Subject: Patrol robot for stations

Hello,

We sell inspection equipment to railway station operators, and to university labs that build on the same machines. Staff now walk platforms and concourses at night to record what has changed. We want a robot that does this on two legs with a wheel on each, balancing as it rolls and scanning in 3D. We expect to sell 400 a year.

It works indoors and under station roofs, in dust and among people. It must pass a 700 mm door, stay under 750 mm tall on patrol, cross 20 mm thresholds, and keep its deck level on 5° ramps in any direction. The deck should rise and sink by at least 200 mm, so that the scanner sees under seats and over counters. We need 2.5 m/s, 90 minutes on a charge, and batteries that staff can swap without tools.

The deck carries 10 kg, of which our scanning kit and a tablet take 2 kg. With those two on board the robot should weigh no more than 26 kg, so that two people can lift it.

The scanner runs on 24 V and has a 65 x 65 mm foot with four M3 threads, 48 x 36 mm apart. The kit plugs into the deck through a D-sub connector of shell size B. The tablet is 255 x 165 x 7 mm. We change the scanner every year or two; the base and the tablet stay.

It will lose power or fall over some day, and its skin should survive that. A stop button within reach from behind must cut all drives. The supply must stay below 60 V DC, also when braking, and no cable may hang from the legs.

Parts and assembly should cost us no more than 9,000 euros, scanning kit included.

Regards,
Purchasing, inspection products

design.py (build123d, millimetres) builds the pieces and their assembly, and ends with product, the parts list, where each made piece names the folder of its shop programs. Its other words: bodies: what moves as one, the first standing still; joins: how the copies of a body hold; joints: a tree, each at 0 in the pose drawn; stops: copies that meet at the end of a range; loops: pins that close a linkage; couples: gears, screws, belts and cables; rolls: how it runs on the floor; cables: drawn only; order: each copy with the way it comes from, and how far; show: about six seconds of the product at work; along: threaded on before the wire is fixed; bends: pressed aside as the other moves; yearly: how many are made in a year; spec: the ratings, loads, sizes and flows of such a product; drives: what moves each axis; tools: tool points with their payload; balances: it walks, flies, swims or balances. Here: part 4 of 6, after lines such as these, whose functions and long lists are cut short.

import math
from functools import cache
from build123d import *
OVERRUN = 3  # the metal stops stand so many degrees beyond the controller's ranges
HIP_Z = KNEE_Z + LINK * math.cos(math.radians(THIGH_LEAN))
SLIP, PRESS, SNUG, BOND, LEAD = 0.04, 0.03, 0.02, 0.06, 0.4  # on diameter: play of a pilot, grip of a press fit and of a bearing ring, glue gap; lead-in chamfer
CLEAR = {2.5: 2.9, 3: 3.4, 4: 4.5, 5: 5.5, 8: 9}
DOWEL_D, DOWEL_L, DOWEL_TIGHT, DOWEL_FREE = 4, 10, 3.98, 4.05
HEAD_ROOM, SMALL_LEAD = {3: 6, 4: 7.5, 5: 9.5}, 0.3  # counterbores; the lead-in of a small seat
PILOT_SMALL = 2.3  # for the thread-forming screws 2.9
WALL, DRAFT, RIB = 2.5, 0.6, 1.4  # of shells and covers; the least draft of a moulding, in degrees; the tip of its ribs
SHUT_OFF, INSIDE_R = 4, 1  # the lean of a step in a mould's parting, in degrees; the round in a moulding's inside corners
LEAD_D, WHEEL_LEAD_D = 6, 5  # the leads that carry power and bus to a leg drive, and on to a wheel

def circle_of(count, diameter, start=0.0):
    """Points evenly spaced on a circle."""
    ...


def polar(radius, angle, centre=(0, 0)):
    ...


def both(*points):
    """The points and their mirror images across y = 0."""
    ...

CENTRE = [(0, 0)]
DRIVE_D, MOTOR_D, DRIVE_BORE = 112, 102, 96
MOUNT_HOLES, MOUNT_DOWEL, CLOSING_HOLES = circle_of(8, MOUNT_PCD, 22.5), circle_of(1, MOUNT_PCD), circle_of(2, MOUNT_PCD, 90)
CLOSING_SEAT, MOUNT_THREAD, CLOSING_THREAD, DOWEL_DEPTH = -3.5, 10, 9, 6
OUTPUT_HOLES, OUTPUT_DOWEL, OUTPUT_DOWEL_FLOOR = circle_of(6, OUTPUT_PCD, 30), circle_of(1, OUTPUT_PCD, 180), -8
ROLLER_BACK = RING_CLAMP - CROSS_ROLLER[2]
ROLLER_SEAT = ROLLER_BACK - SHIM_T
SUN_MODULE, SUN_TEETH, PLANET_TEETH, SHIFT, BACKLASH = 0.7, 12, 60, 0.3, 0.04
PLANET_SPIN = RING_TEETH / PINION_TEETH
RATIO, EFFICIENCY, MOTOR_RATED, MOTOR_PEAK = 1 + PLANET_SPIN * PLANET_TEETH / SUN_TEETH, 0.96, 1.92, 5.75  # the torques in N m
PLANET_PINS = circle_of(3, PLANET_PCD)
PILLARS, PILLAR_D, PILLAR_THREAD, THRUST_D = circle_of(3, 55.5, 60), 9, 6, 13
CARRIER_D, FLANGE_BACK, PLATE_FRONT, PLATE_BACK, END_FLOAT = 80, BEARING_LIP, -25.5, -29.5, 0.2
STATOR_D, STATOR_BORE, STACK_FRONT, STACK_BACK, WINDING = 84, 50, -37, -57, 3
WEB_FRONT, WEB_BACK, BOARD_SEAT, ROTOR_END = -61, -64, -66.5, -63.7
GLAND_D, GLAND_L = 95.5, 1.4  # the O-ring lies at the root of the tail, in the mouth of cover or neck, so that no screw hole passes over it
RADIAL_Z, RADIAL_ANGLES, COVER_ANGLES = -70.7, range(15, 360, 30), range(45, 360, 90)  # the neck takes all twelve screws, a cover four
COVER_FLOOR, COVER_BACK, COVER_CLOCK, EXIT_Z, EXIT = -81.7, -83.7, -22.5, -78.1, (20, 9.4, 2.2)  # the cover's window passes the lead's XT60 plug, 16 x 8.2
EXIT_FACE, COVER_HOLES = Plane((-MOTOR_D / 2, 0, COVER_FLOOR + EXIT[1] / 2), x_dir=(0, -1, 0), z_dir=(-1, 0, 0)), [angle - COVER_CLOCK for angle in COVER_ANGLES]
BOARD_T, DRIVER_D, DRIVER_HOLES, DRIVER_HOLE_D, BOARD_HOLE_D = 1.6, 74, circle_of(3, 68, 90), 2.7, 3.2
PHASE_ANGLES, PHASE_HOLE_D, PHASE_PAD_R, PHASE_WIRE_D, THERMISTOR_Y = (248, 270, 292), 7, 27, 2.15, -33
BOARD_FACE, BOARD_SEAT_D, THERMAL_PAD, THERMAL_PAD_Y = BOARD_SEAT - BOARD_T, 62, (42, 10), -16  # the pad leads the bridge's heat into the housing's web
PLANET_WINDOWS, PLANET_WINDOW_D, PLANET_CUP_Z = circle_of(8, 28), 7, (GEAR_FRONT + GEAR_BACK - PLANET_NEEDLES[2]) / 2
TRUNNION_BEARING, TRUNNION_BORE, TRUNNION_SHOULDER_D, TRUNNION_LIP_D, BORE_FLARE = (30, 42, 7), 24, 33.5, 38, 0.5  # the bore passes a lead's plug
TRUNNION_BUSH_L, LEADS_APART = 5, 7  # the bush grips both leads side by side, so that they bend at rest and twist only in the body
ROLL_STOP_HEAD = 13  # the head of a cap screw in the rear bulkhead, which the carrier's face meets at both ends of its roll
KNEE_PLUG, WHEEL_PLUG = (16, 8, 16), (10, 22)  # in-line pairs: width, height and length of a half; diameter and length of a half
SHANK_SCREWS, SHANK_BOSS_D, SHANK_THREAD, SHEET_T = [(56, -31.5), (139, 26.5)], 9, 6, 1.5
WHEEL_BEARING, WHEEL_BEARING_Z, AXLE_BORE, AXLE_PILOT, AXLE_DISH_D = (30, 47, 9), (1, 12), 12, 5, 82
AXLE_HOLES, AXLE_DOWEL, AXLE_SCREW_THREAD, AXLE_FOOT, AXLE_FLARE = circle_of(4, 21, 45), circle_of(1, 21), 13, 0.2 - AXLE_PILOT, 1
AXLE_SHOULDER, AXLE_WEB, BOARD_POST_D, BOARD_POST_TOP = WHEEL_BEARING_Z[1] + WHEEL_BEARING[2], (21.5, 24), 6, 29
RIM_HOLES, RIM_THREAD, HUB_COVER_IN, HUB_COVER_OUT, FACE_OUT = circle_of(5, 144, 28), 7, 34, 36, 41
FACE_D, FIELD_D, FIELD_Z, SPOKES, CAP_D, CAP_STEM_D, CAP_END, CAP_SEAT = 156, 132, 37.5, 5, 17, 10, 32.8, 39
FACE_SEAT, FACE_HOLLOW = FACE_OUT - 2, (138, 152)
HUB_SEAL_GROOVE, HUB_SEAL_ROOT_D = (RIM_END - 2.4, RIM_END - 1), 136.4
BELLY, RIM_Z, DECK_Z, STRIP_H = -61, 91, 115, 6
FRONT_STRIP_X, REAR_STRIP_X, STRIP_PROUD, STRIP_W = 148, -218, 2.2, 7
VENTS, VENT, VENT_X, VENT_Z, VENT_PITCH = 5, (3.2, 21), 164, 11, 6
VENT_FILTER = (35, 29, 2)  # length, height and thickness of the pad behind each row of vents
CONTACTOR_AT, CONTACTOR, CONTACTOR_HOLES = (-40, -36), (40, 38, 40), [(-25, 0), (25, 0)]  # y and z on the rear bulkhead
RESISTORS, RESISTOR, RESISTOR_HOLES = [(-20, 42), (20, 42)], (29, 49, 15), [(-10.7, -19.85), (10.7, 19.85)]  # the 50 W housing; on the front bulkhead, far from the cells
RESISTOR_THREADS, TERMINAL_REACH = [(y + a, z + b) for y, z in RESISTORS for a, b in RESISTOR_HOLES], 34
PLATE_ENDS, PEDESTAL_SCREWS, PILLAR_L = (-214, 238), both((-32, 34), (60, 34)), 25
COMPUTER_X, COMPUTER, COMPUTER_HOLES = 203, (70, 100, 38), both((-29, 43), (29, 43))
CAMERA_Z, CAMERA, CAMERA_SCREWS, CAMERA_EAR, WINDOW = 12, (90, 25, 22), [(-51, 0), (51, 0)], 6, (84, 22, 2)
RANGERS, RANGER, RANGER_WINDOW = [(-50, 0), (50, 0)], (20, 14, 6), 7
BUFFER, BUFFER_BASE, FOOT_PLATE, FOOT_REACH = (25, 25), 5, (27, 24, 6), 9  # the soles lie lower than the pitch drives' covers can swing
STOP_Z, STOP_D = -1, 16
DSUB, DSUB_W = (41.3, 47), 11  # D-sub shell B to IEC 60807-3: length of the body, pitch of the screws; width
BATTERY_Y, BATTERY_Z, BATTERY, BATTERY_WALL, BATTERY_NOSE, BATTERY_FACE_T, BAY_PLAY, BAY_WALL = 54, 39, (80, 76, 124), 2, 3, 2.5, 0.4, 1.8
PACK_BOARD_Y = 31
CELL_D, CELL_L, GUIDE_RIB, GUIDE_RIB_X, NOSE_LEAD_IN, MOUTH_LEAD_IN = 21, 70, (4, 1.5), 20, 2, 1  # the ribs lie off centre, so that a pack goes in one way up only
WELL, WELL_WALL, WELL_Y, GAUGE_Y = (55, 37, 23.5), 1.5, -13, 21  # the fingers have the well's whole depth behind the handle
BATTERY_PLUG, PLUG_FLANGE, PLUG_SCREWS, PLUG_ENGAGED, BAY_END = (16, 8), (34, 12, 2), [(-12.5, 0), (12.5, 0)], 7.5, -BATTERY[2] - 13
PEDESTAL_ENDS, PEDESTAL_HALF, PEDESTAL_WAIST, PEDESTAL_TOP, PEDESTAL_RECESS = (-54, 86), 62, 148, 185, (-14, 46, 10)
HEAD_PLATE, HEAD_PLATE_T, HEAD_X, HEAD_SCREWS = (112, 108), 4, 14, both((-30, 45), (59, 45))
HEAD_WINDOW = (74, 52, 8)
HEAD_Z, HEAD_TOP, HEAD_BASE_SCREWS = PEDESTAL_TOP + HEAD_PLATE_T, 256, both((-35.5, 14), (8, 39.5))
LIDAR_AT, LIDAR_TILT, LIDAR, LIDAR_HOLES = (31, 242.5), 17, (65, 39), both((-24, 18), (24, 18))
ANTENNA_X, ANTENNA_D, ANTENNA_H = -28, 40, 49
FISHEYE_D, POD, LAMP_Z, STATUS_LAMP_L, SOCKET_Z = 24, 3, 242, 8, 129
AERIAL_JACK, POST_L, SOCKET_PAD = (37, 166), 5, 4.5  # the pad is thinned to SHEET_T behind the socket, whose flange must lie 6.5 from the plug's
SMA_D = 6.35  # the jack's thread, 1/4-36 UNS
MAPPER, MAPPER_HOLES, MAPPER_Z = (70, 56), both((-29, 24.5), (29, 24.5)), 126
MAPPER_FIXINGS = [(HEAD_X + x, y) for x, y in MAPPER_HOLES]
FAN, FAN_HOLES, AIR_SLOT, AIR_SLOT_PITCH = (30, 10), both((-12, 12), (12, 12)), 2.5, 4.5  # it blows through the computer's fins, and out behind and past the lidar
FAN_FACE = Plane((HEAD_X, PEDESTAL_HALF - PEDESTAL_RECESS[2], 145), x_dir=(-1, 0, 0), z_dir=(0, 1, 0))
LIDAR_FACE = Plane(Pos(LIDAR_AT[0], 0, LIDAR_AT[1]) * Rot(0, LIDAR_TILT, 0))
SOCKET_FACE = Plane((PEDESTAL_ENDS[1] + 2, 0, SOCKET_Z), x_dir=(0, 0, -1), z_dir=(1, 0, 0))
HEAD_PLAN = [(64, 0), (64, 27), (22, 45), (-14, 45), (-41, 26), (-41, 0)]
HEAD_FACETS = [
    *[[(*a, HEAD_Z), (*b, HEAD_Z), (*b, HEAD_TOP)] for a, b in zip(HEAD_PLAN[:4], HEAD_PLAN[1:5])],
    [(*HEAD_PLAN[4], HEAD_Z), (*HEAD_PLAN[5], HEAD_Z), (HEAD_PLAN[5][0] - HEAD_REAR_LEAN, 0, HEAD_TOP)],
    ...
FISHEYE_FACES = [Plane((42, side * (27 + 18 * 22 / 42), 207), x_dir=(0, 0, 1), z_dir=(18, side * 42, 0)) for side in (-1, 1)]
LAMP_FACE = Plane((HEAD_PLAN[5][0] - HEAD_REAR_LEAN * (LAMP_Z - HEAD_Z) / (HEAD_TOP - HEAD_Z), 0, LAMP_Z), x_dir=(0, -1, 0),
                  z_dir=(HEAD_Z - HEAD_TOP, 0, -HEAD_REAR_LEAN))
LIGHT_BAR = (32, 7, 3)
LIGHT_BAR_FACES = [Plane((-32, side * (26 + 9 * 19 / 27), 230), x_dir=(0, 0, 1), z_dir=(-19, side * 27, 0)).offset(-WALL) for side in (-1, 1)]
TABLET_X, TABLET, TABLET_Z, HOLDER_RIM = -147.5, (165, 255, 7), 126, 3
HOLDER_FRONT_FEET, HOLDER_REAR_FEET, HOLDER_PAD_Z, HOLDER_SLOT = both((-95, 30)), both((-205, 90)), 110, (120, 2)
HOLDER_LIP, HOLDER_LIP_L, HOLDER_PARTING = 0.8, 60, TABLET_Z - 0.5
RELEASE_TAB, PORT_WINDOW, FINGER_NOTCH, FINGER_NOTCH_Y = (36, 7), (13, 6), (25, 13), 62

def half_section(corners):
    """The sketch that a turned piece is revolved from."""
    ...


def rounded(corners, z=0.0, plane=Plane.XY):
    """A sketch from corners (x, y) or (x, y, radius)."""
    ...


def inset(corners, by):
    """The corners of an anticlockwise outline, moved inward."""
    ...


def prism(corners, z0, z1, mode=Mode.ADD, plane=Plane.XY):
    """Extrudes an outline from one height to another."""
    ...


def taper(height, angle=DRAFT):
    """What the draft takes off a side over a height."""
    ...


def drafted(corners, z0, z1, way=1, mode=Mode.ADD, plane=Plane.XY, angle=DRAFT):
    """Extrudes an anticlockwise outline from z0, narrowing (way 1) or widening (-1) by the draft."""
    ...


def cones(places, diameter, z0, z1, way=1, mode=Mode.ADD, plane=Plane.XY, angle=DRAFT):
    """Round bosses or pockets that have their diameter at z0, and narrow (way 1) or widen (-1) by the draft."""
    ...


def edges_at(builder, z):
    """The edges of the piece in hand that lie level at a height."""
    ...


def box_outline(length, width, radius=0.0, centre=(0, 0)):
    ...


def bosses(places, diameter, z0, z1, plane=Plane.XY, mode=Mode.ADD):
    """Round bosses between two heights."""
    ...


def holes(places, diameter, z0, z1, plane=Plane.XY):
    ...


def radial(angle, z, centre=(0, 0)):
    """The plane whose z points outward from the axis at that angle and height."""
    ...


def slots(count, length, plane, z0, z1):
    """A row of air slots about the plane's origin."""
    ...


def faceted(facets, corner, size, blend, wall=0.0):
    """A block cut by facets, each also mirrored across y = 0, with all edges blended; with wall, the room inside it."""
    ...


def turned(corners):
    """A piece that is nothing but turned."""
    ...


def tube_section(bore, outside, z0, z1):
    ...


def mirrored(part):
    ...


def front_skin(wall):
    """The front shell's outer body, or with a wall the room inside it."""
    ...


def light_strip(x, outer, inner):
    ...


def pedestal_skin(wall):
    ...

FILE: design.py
def make_pedestal():
    """Holds the mapping computer with its fan, and the socket for the cable to the deck."""
    with BuildPart() as pedestal:
        add(pedestal_skin(0))
        add(pedestal_skin(WALL), mode=Mode.SUBTRACT)
        bosses(HEAD_SCREWS, 9, PEDESTAL_TOP - 13, PEDESTAL_TOP)
        for x, y in HEAD_SCREWS:
            prism(box_outline(2.5, 8, 0, (x, y + math.copysign(5, y))), PEDESTAL_TOP - 6, PEDESTAL_TOP)
        holes(HEAD_SCREWS, PILOT_SMALL, PEDESTAL_TOP - 13, PEDESTAL_TOP)
        holes(PEDESTAL_SCREWS, CLEAR[4], DECK_Z, DECK_Z + WALL)
        bosses(MAPPER_FIXINGS, 7, DECK_Z + 1, MAPPER_Z)
        holes(MAPPER_FIXINGS, PILOT_SMALL, DECK_Z + 1, MAPPER_Z)
        prism(box_outline(18, DSUB[1] + 12, 2), -SOCKET_PAD, 0, plane=SOCKET_FACE)
        prism(box_outline(DSUB_W + 0.4, DSUB[0] - 0.6, 2), -8, 1, Mode.SUBTRACT, SOCKET_FACE)
        prism(box_outline(DSUB_W + 2.3, DSUB[1] + 6.8, 1), -8, -SHEET_T, Mode.SUBTRACT, SOCKET_FACE)
        holes(both((0, DSUB[1] / 2)), 3.2, -8, 1, SOCKET_FACE)
        slots(4, FAN[0] - 4, FAN_FACE, -WALL - 1, 1)
        holes(FAN_HOLES, 3.2, -WALL - 1, 1, FAN_FACE)
        slots(6, 16, Plane((PEDESTAL_ENDS[0], 0, 136), x_dir=(0, 1, 0), z_dir=(1, 0, 0)), -1, 6)
        holes([AERIAL_JACK], 6.6, PEDESTAL_HALF - 16, PEDESTAL_HALF, Plane.XZ)
    return pedestal.part


def make_head_plate():
    with BuildPart() as plate:
        prism(box_outline(*HEAD_PLATE, 10, (HEAD_X, 0)), 0, HEAD_PLATE_T)
        holes([*HEAD_SCREWS, *HEAD_BASE_SCREWS], 3.2, 0, HEAD_PLATE_T)
        prism(box_outline(*HEAD_WINDOW, (HEAD_X, 0)), 0, HEAD_PLATE_T, Mode.SUBTRACT)
    return plate.part


def make_mapping_head():
    """A faceted housing: the lidar on its slope, the antenna behind, a fisheye camera to each side."""
    skin = lambda wall: faceted(HEAD_FACETS, (-80, -80, HEAD_Z - 20), (170, 160, 110), 3, wall)
    with BuildPart() as head:
        add(skin(0))
        for face in FISHEYE_FACES:
            loft([rounded(circle_of(6, across, 30), z, face) for across, z in ((FISHEYE_D + 17, -1), (FISHEYE_D + 7, POD))], ruled=True)
        add(skin(WALL), mode=Mode.SUBTRACT)
        prism(box_outline(300, 300), HEAD_Z - 30, HEAD_Z, Mode.SUBTRACT)
        bosses(HEAD_BASE_SCREWS, 8, HEAD_Z, HEAD_Z + 10)
        holes(HEAD_BASE_SCREWS, PILOT_SMALL, HEAD_Z, HEAD_Z + 10)
        holes(LIDAR_HOLES, CLEAR[3], -WALL - 1, 1, LIDAR_FACE)
        prism(box_outline(34, 40, 6), -WALL - 1, 1, Mode.SUBTRACT, LIDAR_FACE)  # the fan's air washes the lidar's base
        slots(6, 22, Plane((4, HEAD_PLAN[2][1], 215), x_dir=(-1, 0, 0), z_dir=(0, 1, 0)), -WALL - 1, 1)
        holes([(ANTENNA_X, 0)], 12.4, HEAD_TOP - WALL - 1, HEAD_TOP + 1)
        for face in FISHEYE_FACES:
            holes(CENTRE, FISHEYE_D - 3.6, -WALL - 1, POD, face)
        holes(CENTRE, 10.3, -WALL - 1, 1, LAMP_FACE)
        for face in LIGHT_BAR_FACES:
            prism(box_outline(LIGHT_BAR[0] + 0.1, LIGHT_BAR[1] + 0.1, 3.05), -1, WALL + 1, Mode.SUBTRACT, face)
    return head.part


def make_light_bar():
    """A translucent window in each rear facet of the head; it has no lamp of its own"""
    with BuildPart() as bar:
        prism(box_outline(*LIGHT_BAR[:2], 3), 0, LIGHT_BAR[2])
    return bar.part


def plug_window():
    return box_outline(*PORT_WINDOW, 2.5, (TABLET_X, TABLET_Z + TABLET[2] / 2))


def finger_notch():
    return box_outline(2 * FINGER_NOTCH[1], FINGER_NOTCH[0], 3, (TABLET_X - TABLET[0] / 2, FINGER_NOTCH_Y))


def lip_side():
    """The outline of the holder's lips, seen along the tablet; their ends lean for the mould."""
    foot, top = HOLDER_PARTING - 1, TABLET_Z + TABLET[2] + 2
    half = HOLDER_LIP_L / 2 + taper(top - foot, SHUT_OFF)
    return [(TABLET_X - half, foot), (TABLET_X + half, foot), (TABLET_X + HOLDER_LIP_L / 2, top), (TABLET_X - HOLDER_LIP_L / 2, top)]


def make_tablet_holder():
    """A tray on four feet. A slot frees the rim at each end, so that it springs aside and its lip snaps over the tablet.
    The far rim has a tab that tips it aside and a window for the charging plug; a finger then lifts the tablet through the notch under the rear rim."""
    length, width, thick = TABLET
    top, under, rim = TABLET_Z + thick, TABLET_Z - WALL, width / 2 + HOLDER_RIM
    outline, skirt = box_outline(length + 2 * HOLDER_RIM, 2 * rim, 11, (TABLET_X, 0)), box_outline(length - 16, width - 10, 9, (TABLET_X, 0))
    with BuildPart() as lips:
        for side in (-1, 1):
            wall, pad, tip = (side * (width / 2 + out) for out in (0.5, 0, -HOLDER_LIP))
            prism([(wall, TABLET_Z + 2), (pad + side * taper(thick - 2), TABLET_Z + 2), (pad, top + 0.1), (tip, top + 0.1), (tip, top + 0.3), (wall, top + 1.4)],
                  TABLET_X - HOLDER_LIP_L, TABLET_X + HOLDER_LIP_L, plane=Plane.YZ)
        prism(lip_side(), -width, width, Mode.INTERSECT, Plane.XZ)
    with BuildPart() as holder:
        loft([rounded(inset(outline, by), z) for by, z in ((HOLDER_PARTING - under, under), (0, HOLDER_PARTING), (taper(top + 1.4 - HOLDER_PARTING), top + 1.4))], ruled=True)
        chamfer(holder.faces().sort_by(Axis.Z)[-1].edges(), 0.8)
        drafted(box_outline(length + 0.6, width + 0.6, 8.3, (TABLET_X, 0)), TABLET_Z, top + 2, -1, Mode.SUBTRACT)
        fillet(edges_at(holder, TABLET_Z), INSIDE_R)
        drafted(skirt, under, DECK_Z + 0.5)
        drafted(inset(skirt, 1.8), under, DECK_Z, -1, Mode.SUBTRACT)
        fillet(edges_at(holder, under).filter_by(lambda edge: abs(edge.center().X - TABLET_X) < length / 2 - 6 and abs(edge.center().Y) < width / 2 - 3), INSIDE_R)
        for side in (-1, 1):
            slot = box_outline(*HOLDER_SLOT, 0, (TABLET_X, side * (width / 2 + 0.3 - HOLDER_SLOT[1] / 2)))
            prism(slot, DECK_Z, TABLET_Z, Mode.SUBTRACT)
            drafted(slot, TABLET_Z, TABLET_Z + 2 * INSIDE_R, -1, Mode.SUBTRACT)
            for x in (-38, 38):
                prism(box_outline(56, 36, 8, (TABLET_X + x, side * 58)), DECK_Z, TABLET_Z, Mode.SUBTRACT)
        add(lips.part)
        prism(box_outline(RELEASE_TAB[0], RELEASE_TAB[1] + 2.4, 1.5, (TABLET_X, rim + RELEASE_TAB[1] / 2 - 1.2)), under, HOLDER_PARTING)
        prism(plug_window(), -rim - 1, 1 - width / 2, Mode.SUBTRACT, Plane.XZ)
        drafted(finger_notch(), TABLET_Z + 2, DECK_Z, -1, Mode.SUBTRACT)
        for feet, foot in ((HOLDER_FRONT_FEET, DECK_Z), (HOLDER_REAR_FEET, HOLDER_PAD_Z)):
            cones(feet, 10, foot, TABLET_Z - 1, -1)
            holes(feet, 3.2, foot, TABLET_Z)
            cones(feet, 6.4, foot + WALL, TABLET_Z, -1, Mode.SUBTRACT)
    return holder.part


# ================================================================ bought parts


def screw_sizes(name):
    """"ISO4762 M4x12" gives ("ISO4762", 4, 12)."""
    standard, size = name.split()
    return (standard, *map(float, size.lstrip("M").split("x")))


def make_screw(name):
    standard, d, length = screw_sizes(name)
    shank = [(0, -length), (d / 2, -length, 0.12 * d)]
    if standard == "ISO4762":
        top = d
        head = [(d / 2, 0), (head_r := {2.5: 4.5, 3: 5.5, 4: 7, 5: 8.5, 8: ROLL_STOP_HEAD}[d] / 2, 0), (head_r, top, 0.1 * d)]
    elif standard == "ISO10642":
        top = 0
        head = [(d / 2, -0.62 * d), (1.12 * d, 0)]
    elif standard == "ISO7380":
        top, head_r = 0.55 * d, {2.5: 4.7, 3: 5.7, 4: 7.6, 8: 14}[d] / 2
        head = [(d / 2, 0), (head_r, 0), (head_r, 0.15 * top), (0.91 * head_r, 0.4 * top), (0.7 * head_r, 0.78 * top), (0.42 * head_r, top)]
    else:
        top, shank = 0.83 * d, [(0, -length), (0.1 * d, -length), (d / 2, 0.8 * d - length)]
        head = [(d / 2, 0), (0.95 * d, 0), (0.95 * d, 0.48 * d), (0.62 * d, top)]
    with BuildPart() as screw:
        revolve(half_section([*shank, *head, (0, top)]), Axis.Z)
        prism(circle_of(6, (0.9 if standard == "ISO4762" else 0.7) * d), top - (0.55 if standard == "ISO4762" else 0.38) * d, top, Mode.SUBTRACT)
    return screw.part


def make_dowel(d, length):
    return turned([(0, 0), (d / 2, 0, LEAD), (d / 2, length, LEAD), (0, length)])


def make_clip(groove, outside, thick):
    """An E-clip, open toward +x."""
    with BuildPart() as clip:
        revolve(tube_section(groove, outside, 0, thick), Axis.Z)
        prism(box_outline(outside, groove - 1, 0, (outside / 2, 0)), 0, thick, Mode.SUBTRACT)
    return clip.part


def make_inner_ring(bore, outside, width):
    race = bore / 2 + 0.1625 * (outside - bore)
    return turned([(bore / 2, 0, 0.3), (race, 0), (race, width), (bore / 2, width, 0.3)])


def make_outer_ring(bore, outside, width):
    race = bore / 2 + 0.1625 * (outside - bore) + 0.2
    return turned([(race, 0), (outside / 2, 0, 0.3), (outside / 2, width, 0.3), (race, width)])


def make_needle_cup(bore, outside, width):
    return turned([(bore / 2 + 0.02, 0), (outside / 2, 0, 0.3), (outside / 2, width, 0.3), (bore / 2 + 0.02, width)])


def make_stator(bore, outside, z0, z1, winding, slots):
    """A laminated stack with a coil on each tooth."""
    root, tip = bore / 2 + 4, outside / 2 - 2.5
    with BuildPart() as stator:
        revolve(half_section([(bore / 2, z0, 0.3), (outside / 2, z0), (outside / 2, z1), (bore / 2, z1, 0.3)]), Axis.Z)
        with BuildSketch(Plane.XY.offset(z0 - winding)):
            with PolarLocations((root + tip) / 2, slots):
                Rectangle(tip - root, 0.9 * math.tau * root / slots)
        extrude(amount=z1 - z0 + 2 * winding)
    return stator.part


def make_magnet_ring(outside, bore, z0, z1, gap_d, stack, poles):
    """A steel yoke lined with magnets."""
    with BuildPart() as ring:
        revolve(half_section([(bore / 2, z0, 0.3), (outside / 2, z0, 0.3), (outside / 2, z1, 0.3), (bore / 2, z1, 0.3)]), Axis.Z)
        with BuildSketch(Plane.XY.offset(min(stack))):
            with PolarLocations((gap_d + bore) / 4 + 0.1, poles):
                Rectangle((bore - gap_d) / 2 + 0.2, 0.8 * math.pi * gap_d / poles)
        extrude(amount=abs(stack[1] - stack[0]))
    return ring.part


def make_disc(d, z0, z1, bore=0):
    with BuildPart() as disc:
        revolve(tube_section(bore, d, z0, z1), Axis.Z)
    return disc.part


def make_exit_bush():
    with BuildPart() as bush:
        prism(inset(box_outline(*EXIT), -0.05), -3.8, 0.5)
        holes([(0, EXIT_Z - EXIT_FACE.origin.Z)], LEAD_D, -3.8, 0.5)
    return bush.part


def make_trunnion_bush():
    with BuildPart() as bush:
        bosses(CENTRE, TRUNNION_BORE + 0.1, -TRUNNION_BUSH_L, 0)
        holes([(-LEADS_APART / 2, 0), (LEADS_APART / 2, 0)], LEAD_D, -TRUNNION_BUSH_L, 0)
    return bush.part


def make_axle_bush():
    outside, length = AXLE_BORE / 2 + 0.2, 26
    return turned([(outside, 0), (5.4, 0), (5.4, 2 - length), (WHEEL_LEAD_D / 2, 2 - length), (WHEEL_LEAD_D / 2, -length), (outside, -length)])


def make_o_ring(bore, cord):
    with BuildPart() as ring:
        Torus((bore + cord) / 2, cord / 2)
    return ring.part


def spacer_thread(d, length):
    """How deep a bought spacer is tapped."""
    return min(0.7 * length, 2.4 * d)


def make_spacer(d, length, stud):
    """Hexagonal, with a stud below and a tapped hole above."""
    with BuildPart() as spacer:
        prism(circle_of(6, 1.95 * d), 0, length)
        bosses(CENTRE, d, -stud, 0)
        holes(CENTRE, d, length - spacer_thread(d, length), length)
    return spacer.part


def make_nut(d, across, height):
    with BuildPart() as nut:
        prism(circle_of(6, across / math.cos(math.radians(30))), 0, height)
        holes(CENTRE, d, 0, height)
    return nut.part


def make_block(length, width, z0, z1, radius=1.0):
    with BuildPart() as block:
        prism(box_outline(length, width, radius), z0, z1)
    return block.part


def make_led_strip(x):
    return light_strip(x + math.copysign(2, x), STRIP_W - STRIP_PROUD, STRIP_W - STRIP_PROUD + 1.2)


def make_computer():
    """Hangs by four posts: carrier board, module, finned sink and fan."""
    length, width, height = COMPUTER
    with BuildPart() as computer:
        bosses(COMPUTER_HOLES, 6, -7, 0)
        prism(box_outline(length, width, 3), -9, -7)
        prism(box_outline(46, 70, 2), -20, -9)
        for k in range(9):
            prism(box_outline(46, 1.5, 0, (0, 8 * (k - 4))), 9 - height, -20)
        prism(box_outline(44, 44, 4), -height, 9 - height)
        holes(CENTRE, 40, -height, 9 - height)
        holes(COMPUTER_HOLES, 3, -7, 0)
    return computer.part


def make_stereo_camera():
    """Its tapped ears lie on the inside of the nose."""
    with BuildPart() as camera:
        prism(box_outline(*CAMERA[:2], 10), -WALL - 0.5 - CAMERA[2], -WALL - 0.5)
        prism(box_outline(2 * CAMERA_SCREWS[1][0] + 10, 10, 4), -WALL - CAMERA_EAR, -WALL)
        holes(CAMERA_SCREWS, 3, -WALL - CAMERA_EAR, -WALL)
        holes([(-25, 0), (25, 0)], 10, -WALL - 1.5, -WALL)
    return camera.part


def make_vent_filter_right():
    """Lies on the inside of the front shell's wall, over its vents."""
    length, height, thick = VENT_FILTER
    with BuildPart() as pad:
        add(front_skin(WALL))
        prism(box_outline(length, height, 2, (VENT_X + VENT_PITCH * (VENTS - 1) / 2, VENT_Z)), 100, 200, Mode.INTERSECT, Plane.XZ)
        add(front_skin(WALL + thick), mode=Mode.SUBTRACT)
    return pad.part


def make_vent_filter_left():
    return mirrored(make_vent_filter_right())


def make_ranger():
    with BuildPart() as ranger:
        prism(box_outline(*RANGER[:2], 1), -WALL - RANGER[2], -WALL)
        prism(box_outline(10, 6, 0.8), -WALL, 0)
    return ranger.part


def make_stop_button():
    return turned([(0, -26), (7, -26), (7, -12), (STOP_D / 2, -12), (STOP_D / 2, 0), (9, 0), (9, 2), (6, 2), (6, 6), (9, 6), (9, 12, 2), (0, 12)])


def make_cell_pack():
    """Twelve 21700 cells in three rows, with their strips and the protection board."""
    pitch, front = CELL_D + 0.3, -WELL[2] - 2.5
    back, floor = front - 4 * pitch, lambda z: BATTERY_WALL - BATTERY[1] / 2 + taper(z + BATTERY_FACE_T)
    with BuildPart() as pack:
        bosses([(floor(back) + 0.3 + pitch * (row + 0.5), front - pitch * (k + 0.5)) for row in range(3) for k in range(4)], CELL_D, -CELL_L / 2, CELL_L / 2, Plane.YZ)
        for x in (-1, 1):
            prism([(floor(front), front), (floor(back), back), (PACK_BOARD_Y + 1, back), (PACK_BOARD_Y + 1, front)], x * CELL_L / 2, x * (CELL_L / 2 + 0.5), plane=Plane.YZ)
        prism(box_outline(CELL_L, BOARD_T, 0, (0, PACK_BOARD_Y)), back, front - 10)
    return pack.part


def make_battery_plug():
    """Its flange lies on the outside of the case's nose, so that the push of mating goes into the case."""
    nose = -BATTERY[2]
    with BuildPart() as plug:
        prism(box_outline(*BATTERY_PLUG, 1), nose - 3 - PLUG_ENGAGED, nose + 10)
        chamfer(plug.faces().sort_by(Axis.Z)[0].edges(), 0.8)
        prism(box_outline(*PLUG_FLANGE[:2], 2), nose - PLUG_FLANGE[2], nose)
        holes(PLUG_SCREWS, 3.2, nose - PLUG_FLANGE[2], nose)
    return plug.part


def make_battery_socket():
    """Its flange lies on the bay's side of the end wall; its shroud floats in the flange, and finds the plug."""
    floor, mouth = BAY_END + PLUG_FLANGE[2], -BATTERY[2] - 3
    with BuildPart() as socket:
        prism(box_outline(*BATTERY_PLUG, 1), BAY_END - 9, BAY_END)
        prism(box_outline(*PLUG_FLANGE[:2], 2), BAY_END, floor)
        prism(box_outline(BATTERY_PLUG[0] + 3, BATTERY_PLUG[1] + 3, 2), floor, mouth)
        prism(box_outline(BATTERY_PLUG[0] + 0.2, BATTERY_PLUG[1] + 0.2, 1), floor, mouth, Mode.SUBTRACT)
        chamfer(socket.faces().sort_by(Axis.Z)[-1].inner_wires()[0].edges(), 0.8)
        holes(PLUG_SCREWS, 3.2, BAY_END, floor)
    return socket.part


def make_knee_socket():
    width, height, length = KNEE_PLUG
    with BuildPart() as socket:
        prism(box_outline(width, height, 1), 0, length)
        prism(box_outline(width - 2, height - 2, 1), 0, length / 2, Mode.SUBTRACT)
    return socket.part


def make_knee_plug():
    width, height, length = KNEE_PLUG
    with BuildPart() as plug:
        prism(box_outline(width, height, 1), -length / 2, 0)
        prism(box_outline(width - 2, height - 2, 1), 0, length / 2 - 0.5)
    return plug.part


def make_wheel_socket():
    d, length = WHEEL_PLUG
    return turned([(0, 9), (d / 2 - 1.2, 9), (d / 2 - 1.2, 0, 0.3), (d / 2, 0), (d / 2, length, 2), (0, length)])


def make_wheel_plug():
    d, length = WHEEL_PLUG
    return turned([(0, 8 - length), (d / 2, 8 - length, 2), (d / 2, 0), (d / 2 - 1.2, 0), (d / 2 - 1.2, 8, 0.5), (0, 8)])


def make_contactor():
    """Stands on its flange; the two studs point up."""
    width, height, depth = CONTACTOR
    with BuildPart() as contactor:
        prism(box_outline(2 * CONTACTOR_HOLES[1][0] + 10, 16, 4), 0, 3)
        prism(box_outline(width, height, 4), 0, depth)
        bosses([(-10, 11), (10, 11)], 9, -height / 2, -height / 2 - 6, Plane.XZ)
        holes(CONTACTOR_HOLES, CLEAR[4], 0, 3)
    return contactor.part


def make_brake_resistor():
    """With a terminal at each end, and the thermostat on its back."""
    width, length, height = RESISTOR
    with BuildPart() as resistor:
        prism(box_outline(width, length, 1), 0, 2)
        prism(box_outline(14, length, 1), 2, height)
        bosses([(0, height / 2)], 3, -TERMINAL_REACH, TERMINAL_REACH, Plane.XZ)
        prism(box_outline(8, 20, 1), height, height + 4)
        holes(RESISTOR_HOLES, 3.2, 0, 2)
    return resistor.part


def make_buffer():
    d, height = BUFFER
    return turned([(CLEAR[4] / 2, 0), (d / 2, 0), (d / 2, height, 2), (HEAD_ROOM[4] / 2, height), (HEAD_ROOM[4] / 2, BUFFER_BASE), (CLEAR[4] / 2, BUFFER_BASE)])


def make_fan():
    side, thick = FAN
    with BuildPart() as fan:
        prism(box_outline(side, side, 3), -WALL - thick, -WALL)
        holes(CENTRE, side - 2, -WALL - thick, -WALL)
        bosses(CENTRE, 15, -WALL - thick, -WALL - 1)
        prism(box_outline(side - 1, 2), -WALL - thick, 1.5 - WALL - thick)
        holes(FAN_HOLES, PILOT_SMALL, -WALL - thick, -WALL)
    return fan.part


def make_charge_gauge():
    with BuildPart() as gauge:
        prism(box_outline(50, 14, 1, (0, GAUGE_Y)), -BATTERY_FACE_T - 3, -BATTERY_FACE_T)
        bosses([(16, GAUGE_Y)], 8, -BATTERY_FACE_T, -0.2)
        bosses([(-18 + 7 * k, GAUGE_Y) for k in range(4)], 2, -BATTERY_FACE_T, -1)
    return gauge.part


def make_dsub_socket():
    """Mounted from behind a panel whose face is z = 0; its nose stands 6.2 over its flange."""
    with BuildPart() as socket:
        prism(box_outline(DSUB_W + 1.5, DSUB[1] + 6, 1), -SHEET_T - 3, -SHEET_T)
        prism(box_outline(DSUB_W, DSUB[0] - 1, 2), -SHEET_T - 8, 6.2 - SHEET_T)
        holes(both((0, DSUB[1] / 2)), 3, -SHEET_T - 3, -SHEET_T)
    return socket.part


def make_dsub_plug(height, reach):
    """Its hood leads the cable off sideways, toward +y."""
    near = 3.5 - DSUB[1] / 2
    with BuildPart() as plug:
        prism(box_outline(15, DSUB[1] + 7, 2), POST_L, POST_L + 2)
        prism(box_outline(16, -2 * near, 2), POST_L + 2, height - 1)
        prism([(near, POST_L + 5), (reach, POST_L + 5), (reach, height, 1.5), (near, height, 1.5)], -8, 8, plane=Plane.YZ)
        for d, start, end in ((8.5, 0, 12), (9.5, 8, 11)):  # the boot and its ferrule
            bosses([(0, (POST_L + 5 + height) / 2)], d, -reach - start, -reach - end, Plane.XZ)
        holes(both((0, DSUB[1] / 2)), 3.2, POST_L, POST_L + 2)
        holes([(0, DSUB[1] / 2)], 6.2, POST_L + 2, height)
    return plug.part


def make_usb_socket():
    with BuildPart() as socket:
        prism(box_outline(7, 14, 1), -SHEET_T - 9, -SHEET_T)
        prism(box_outline(4, 10, 1.8), -SHEET_T, 0.4)
        prism(box_outline(2.6, 8.4, 1.2), -6, 0.4, Mode.SUBTRACT)
    return socket.part


def make_lidar():
    """The finned body; its dome is the unit's other part."""
    side, height = LIDAR
    with BuildPart() as lidar:
        prism(box_outline(side, side, 3), 0, 20)
        loft([rounded(box_outline(side, side, 3), 20), rounded(box_outline(side - 9, side - 9, 5), height - 5)], ruled=True)
        for k in range(8):
            for way in (-1, 1):
                prism(box_outline(3.4, 14, 1, (7.1 * (k - 3.5), way * side / 2)), 9, height, Mode.SUBTRACT)
        revolve(half_section([(0, 9), (26.5, 9), (26.5, height - 3, 0.6), (25, height - 3), (25, height, 1), (0, height)]), Axis.Z)
        holes(LIDAR_HOLES, 3, 0, 7)
    return lidar.part


def make_lidar_dome():
    with BuildPart() as dome:
        with Locations((0, 0, LIDAR[1] - 1.5)):
            Sphere(22.5)
        split(bisect_by=Plane.XY.offset(LIDAR[1]))
    return dome.part


def make_antenna():
    r = ANTENNA_D / 2
    return turned([(0, -10), (6, -10), (6, 0), (r, 0), (r + 1.5, 3), (r + 1.5, 17), (r, 20), (r - 0.5, ANTENNA_H, 1.2), (0, ANTENNA_H)])


def make_fisheye():
    r = FISHEYE_D / 2
    with BuildPart() as camera:
        revolve(half_section([(0, -16), (r - 2, -16), (r - 2, 0), (r, 0), (r, 2, 0.6), (0, 2)]), Axis.Z)
        with Locations((0, 0, -3.5)):
            Sphere(9.9)
    return camera.part


def make_status_lamp():
    return turned([(0, -STATUS_LAMP_L), (5, -STATUS_LAMP_L), (5, 0), (7, 0), (7, 4, 2), (0, 4)])


def make_aerial_jack():
    return turned([(0, -8), (SMA_D / 2, -8), (SMA_D / 2, 0), (5, 0), (5, 1.5), (SMA_D / 2, 1.5), (SMA_D / 2, 6), (2, 6), (2, 3), (0, 3)])


def make_mapper():
    with BuildPart() as mapper:
        prism(box_outline(*MAPPER, 3), 0, BOARD_T)
        prism(box_outline(44, 40, 1), BOARD_T, 12)
        for k in range(7):
            prism(box_outline(1.5, 40, 0, (6.5 * (k - 3), 0)), 12, 26)
        holes(MAPPER_HOLES, 3.2, 0, BOARD_T)
    return mapper.part


def make_tablet():
    with BuildPart() as tablet:
        prism(box_outline(*TABLET[:2], 8), 0, TABLET[2])
        chamfer(tablet.faces().sort_by(Axis.Z)[0].edges(), 1)
        prism(inset(box_outline(*TABLET[:2], 8), 1.5), TABLET[2] - 0.4, TABLET[2], Mode.SUBTRACT)
        prism(inset(box_outline(*TABLET[:2], 8), 2), TABLET[2] - 0.4, TABLET[2])  # the glass in its frame
    return tablet.part


# ================================================================ where each copy lies, what holds it, and how it goes in

PLACES, BODIES, JOINS, GROUPS, JOINTS, STOPS, BENDS, COUPLES, LOOPS, DRIVES, CABLES = {}, {"body": []}, [], [], [], [], [], [], [], [], []
UP, DOWN, OVER = (0, 0, 1), (0, 0, -1), Rot(0, 180, 0)
BODY = Pos(0, 0, HIP_Z)


def put(piece, place, body="body"):
    """Notes one copy of a piece and gives its name."""
    PLACES.setdefault(piece, []).append(place)
    name = f"{piece}-{len(PLACES[piece])}"
    BODIES.setdefault(body, []).append(name)
    return name


def put_at(piece, place, points, z, body="body", turn=Pos()):
    return [put(piece, place * Pos(x, y, z) * turn, body) for x, y in points]


def join(kind, one, *others):
    JOINS.extend([one, other, kind] for other in others)


def point(place, x=0.0, y=0.0, z=0.0):
    return [round(v, 3) for v in (place * Pos(x, y, z)).position]


def heading(place, way=UP, length=1.0):
    return [round(v * length, 5) for v in (place * Pos(*way)).position - place.position]


def first(name):
    return {"put": [name]}


def step(names, place, way, travel):
    """Copies that come in along one of the place's directions."""
    return {"put": names if isinstance(names, list) else [names], "from": heading(place, way), "travel": travel}


def group(name, *steps):
    GROUPS.append({"group": name, "steps": list(steps)})
    return "@" + name


def hinge(name, on, moves, place, axis, limits=None):
    JOINTS.append({"name": name, "type": "hinge", "on": on, "moves": moves, "at": point(place), "axis": axis, **({"range": limits} if limits else {})})


def stops(joint, ends, *between):
    """Two copies that meet beyond the lower (0) or upper (1) end of a joint's range."""
    limits = next(one["range"] for one in JOINTS if one["name"] == joint)
    STOPS.extend({"joint": joint, "at": limits[end] + OVERRUN * (2 * end - 1), "between": list(between)} for end in ends)


def cable(d, *stations, finish="black rubber"):
    """Each station is (body, place, points in that place)."""
    CABLES.append({"d": d, "finish": finish, "through": [[body, point(place, *p)] for body, place, points in stations for p in points]})


def bearing(name, place, outer_body, housing, inner_body, shaft, kind="press"):
    """Both rings of a bearing, pressed or bonded into the housing and onto the shaft."""
    rings = [put(name + " outer ring", place, outer_body), put(name + " inner ring", place, inner_body)]
    join(kind, housing, rings[0])
    if shaft:
        join(kind, shaft, rings[1])
    return rings

def radial_screws(piece, place, angles, radius, z, body):
    spots = [place * radial(angle, z).location * Pos(0, 0, radius) for angle in angles]
    return [step(put(piece, spot, body), spot, UP, 22) for spot in spots]


def bush(piece, place, host, body):
    """A cable bush, pushed into its hole from outside."""
    name = put(piece, place, body)
    join("press", host, name)
    return step(name, place, UP, 22)


def at_angle(radius, angle, z):
    return (*polar(radius, angle), z)


def motor_leads(body, place, way, thermistor_way):
    """The winding's three ends, along a way of (radius, z), and its thermistor's pair; all are soldered to the driver board."""
    for angle in PHASE_ANGLES:
        cable(2.2, (body, place, [at_angle(radius, angle, z) for radius, z in way]))
    cable(1.2, (body, place, thermistor_way), finish="white plastic")


def leg_drive(joint, place, turn, fixed, moving, covered=True):
    """One drive, its flange turned against its housing. Gives its group, the step that dowels it to a lip, and the function for the step that bolts it."""
    output, rotor, spinning = place * Rot(0, 0, turn), place * Rot(0, 0, RATIO * turn + 180 / SUN_TEETH), joint + " rotor"
    gear_housing, ring, motor_housing = (put(piece, place, fixed) for piece in ("Gear housing", "Ring gear", "Motor housing"))
    flange, plate = put("Output flange", output, moving), put("Carrier plate", output, moving)
    frame, sun, magnets = (put(piece, rotor, spinning) for piece in ("Rotor frame", "Sun", "Drive magnet ring"))
    stator, encoder_magnet = put("Drive stator", place, fixed), put("Encoder magnet", rotor * Pos(0, 0, ROTOR_END), spinning)
    pins = put_at("Planet pin", output, PLANET_PINS, PLATE_BACK, moving)
    join("press", flange, *pins)
    join("press", frame, sun)
    join("glue", frame, magnets, encoder_magnet)
    pad = put("Thermal pad", place * Pos(0, THERMAL_PAD_Y), fixed)
    join("glue", motor_housing, stator, pad)
    hinge(spinning, fixed, spinning, place, heading(place))
    sense = round(Vector(heading(place)).dot(Vector(next(j["axis"] for j in JOINTS if j["name"] == joint))))
    planets = []
    for k, (x, y) in enumerate(PLANET_PINS):
        body, spot = f"{joint} planet {k + 1}", output * Pos(x, y) * Rot(0, 0, -turn * PLANET_SPIN)
        planet, pinion, cup = put("Planet", spot, body), put("Planet pinion", spot, body), put("Planet needle cup", spot * Pos(0, 0, PLANET_CUP_Z), body)
        join("press", pinion, planet, cup)
        hinge(body, moving, body, spot, heading(place))
        COUPLES.append({"follows": body, "drive": joint, "ratio": -sense * PLANET_SPIN, "between": [pinion, ring], "planet": True})
        planets.append(step(group(body, first(pinion), step(planet, place, UP, 8), step(cup, place, UP, 16)), place, DOWN, 18))
    COUPLES.append({"follows": spinning, "drive": joint, "ratio": sense * RATIO, "between": [sun, planet], "planet": True})
    carrier = group(joint + " carrier", first(flange), step(bearing("Sun bearing", output * Pos(0, 0, FLANGE_BACK), moving, flange, spinning, sun), place, DOWN, 20),
                    step(pins, place, DOWN, 32), *planets, step(plate, place, DOWN, 8),
                    step(put_at("Screw ISO10642 M3x8", output, PILLARS, PLATE_BACK, moving, OVER), place, DOWN, 10),
                    step(put("Inner shim", output * Pos(0, 0, ROLLER_SEAT), moving), place, UP, 14))
    gearbox = group(joint + " gearbox", first(gear_housing), step(put("Outer shim", place * Pos(0, 0, ROLLER_SEAT), fixed), place, UP, 12),
                    step(bearing("Output bearing", place * Pos(0, 0, ROLLER_BACK), fixed, gear_housing, moving, flange, "glue"), place, UP, 10),
                    step(carrier, place, DOWN, 24), step(ring, place, DOWN, 18))
    rotor_group = group(spinning, first(frame), step(magnets, place, DOWN, 36), step(sun, place, UP, 22), step(encoder_magnet, place, DOWN, 5))
    steps = [first(motor_housing), step(bearing("Bearing 6902", place * Pos(0, 0, WEB_FRONT), fixed, motor_housing, spinning, frame), place, UP, 45),
             step(stator, place, UP, 45), step(rotor_group, place, UP, 45), step(gearbox, place, UP, 24),
             step(put_at("Screw ISO4762 M3x25", place, CLOSING_HOLES, CLOSING_SEAT, fixed), place, UP, 32),
             step(pad, place, DOWN, 14), step(put("Driver board", place * Pos(0, 0, BOARD_SEAT) * OVER, fixed), place, DOWN, 14),
             step(put_at("Screw ISO4762 M2.5x6", place, DRIVER_HOLES, BOARD_FACE, fixed, OVER), place, DOWN, 14),
             {"put": [put("Tail seal", place * Pos(0, 0, WEB_BACK - GLAND_L / 2), fixed)], "in_place": "opened"}]
    if covered:
        clocked = place * Rot(0, 0, COVER_CLOCK)
        cover = put("End cover", clocked, fixed)
        steps += [step(cover, place, DOWN, 14), bush("Exit bush", clocked * EXIT_FACE.location, cover, fixed),
                  *radial_screws("Screw ISO10642 M4x12", place, COVER_ANGLES, MOTOR_D / 2, RADIAL_Z, fixed)]
    mount_dowel, output_dowel = put_at("Dowel", place, MOUNT_DOWEL, -DOWEL_DEPTH, fixed)[0], put_at("Dowel", output, OUTPUT_DOWEL, -DOWEL_DEPTH, moving)[0]
    join("press", gear_housing, mount_dowel)
    join("press", flange, output_dowel)
    DRIVES.append({"joint": joint, "by": [stator, magnets], "rated": round(MOTOR_RATED * RATIO * EFFICIENCY), "peak": round(MOTOR_PEAK * RATIO * EFFICIENCY),
                   "speed": 1150, "brake": False})
    motor_leads(fixed, place, [(30, STACK_BACK - WINDING), (28.8, WEB_BACK + 0.5), (PHASE_PAD_R, BOARD_SEAT)],
                [(0, THERMISTOR_Y, z) for z in (STACK_BACK - WINDING, BOARD_SEAT)])
    bolt = lambda lip, length=35: step(put_at(f"Screw ISO4762 M4x{length}", place, MOUNT_HOLES, lip, fixed), place, UP, 58)
    return group(joint + " drive", *steps, step(output_dowel, place, UP, 10)), step(mount_dowel, place, UP, 14), bolt


def wheel(side, place, shank_body):
    """A hub motor with its tyre; gives its group."""
    body = side + " wheel"
    hub, cover, cap, face, tyre, magnets = (put(piece, place, body) for piece in ("Wheel hub", "Hub cover", "Hub cap", "Wheel face", "Tyre", "Hub magnet ring"))
    axle, stator = put("Wheel axle", place, shank_body), put("Hub stator", place, shank_body)
    encoder_magnet = put("Encoder magnet", place * Pos(0, 0, CAP_END), body)
    inner, outer = (bearing("Wheel bearing", place * Pos(0, 0, z), body, hub, shank_body, None) for z in WHEEL_BEARING_Z)
    join("glue", hub, magnets, tyre)
    join("glue", axle, stator)
    join("glue", cap, encoder_magnet)
    join("press", cover, cap)
    dowel = put_at("Dowel", place, AXLE_DOWEL, AXLE_FOOT + DOWEL_DEPTH - DOWEL_L, shank_body)
    join("press", axle, *dowel)
    hinge(body, shank_body, body, place, [0, 1, 0])
    DRIVES.append({"joint": body, "by": [stator, magnets], "rated": 5, "peak": 15, "speed": 1860, "brake": False})
    board_z = BOARD_POST_TOP + BOARD_T
    stator_group = group(body + " stator", first(axle), step(dowel, place, DOWN, 10), step(stator, place, DOWN, 38),
                         bush("Axle bush", place * Pos(0, 0, AXLE_WEB[1] - 2), axle, shank_body),
                         step(put("Driver board", place * Pos(0, 0, board_z) * OVER, shank_body), place, UP, 8),
                         step(put_at("Screw ISO7380 M2.5x6", place, DRIVER_HOLES, board_z, shank_body), place, UP, 10))
    cover_group = group(body + " cover", first(cover), step(face, place, UP, 6), step(cap, place, UP, 10), step(encoder_magnet, place, DOWN, 8),
                        {"put": [put("Hub seal", place * Pos(0, 0, sum(HUB_SEAL_GROOVE) / 2), body)], "in_place": "opened"})
    motor_leads(shank_body, place, [(49, 11.7), (43, 11.9), (36, 14.5), (31.6, 19.5), (30, 24), (PHASE_PAD_R, board_z - BOARD_T)],
                [at_angle(49, 280, 11.7), at_angle(43, 279, 11.9), at_angle(36.5, 275, 15.5), (0, THERMISTOR_Y - 0.5, 21), (0, THERMISTOR_Y, board_z - BOARD_T)])
    return group(body, first(hub), step(inner, place, DOWN, 10),
                 step(put("Wheel spacer", place * Pos(0, 0, WHEEL_BEARING_Z[0] + WHEEL_BEARING[2]), shank_body), place, UP, 30),
                 step(outer, place, UP, 26), step(magnets, place, UP, 24), step(tyre, place, UP, 32), step(stator_group, place, UP, 50), step(cover_group, place, UP, 16),
                 step(put_at("Screw ISO7380 M3x10", place, RIM_HOLES, FACE_SEAT, body), place, UP, 14))


def frame_of(origin, x_dir, z_dir):
    return Plane(origin, x_dir=x_dir, z_dir=z_dir).location


def upright(angle):
    """A direction in the robot's side view, from +x toward +z."""
    x, z = polar(1, angle)
    return x, 0, z
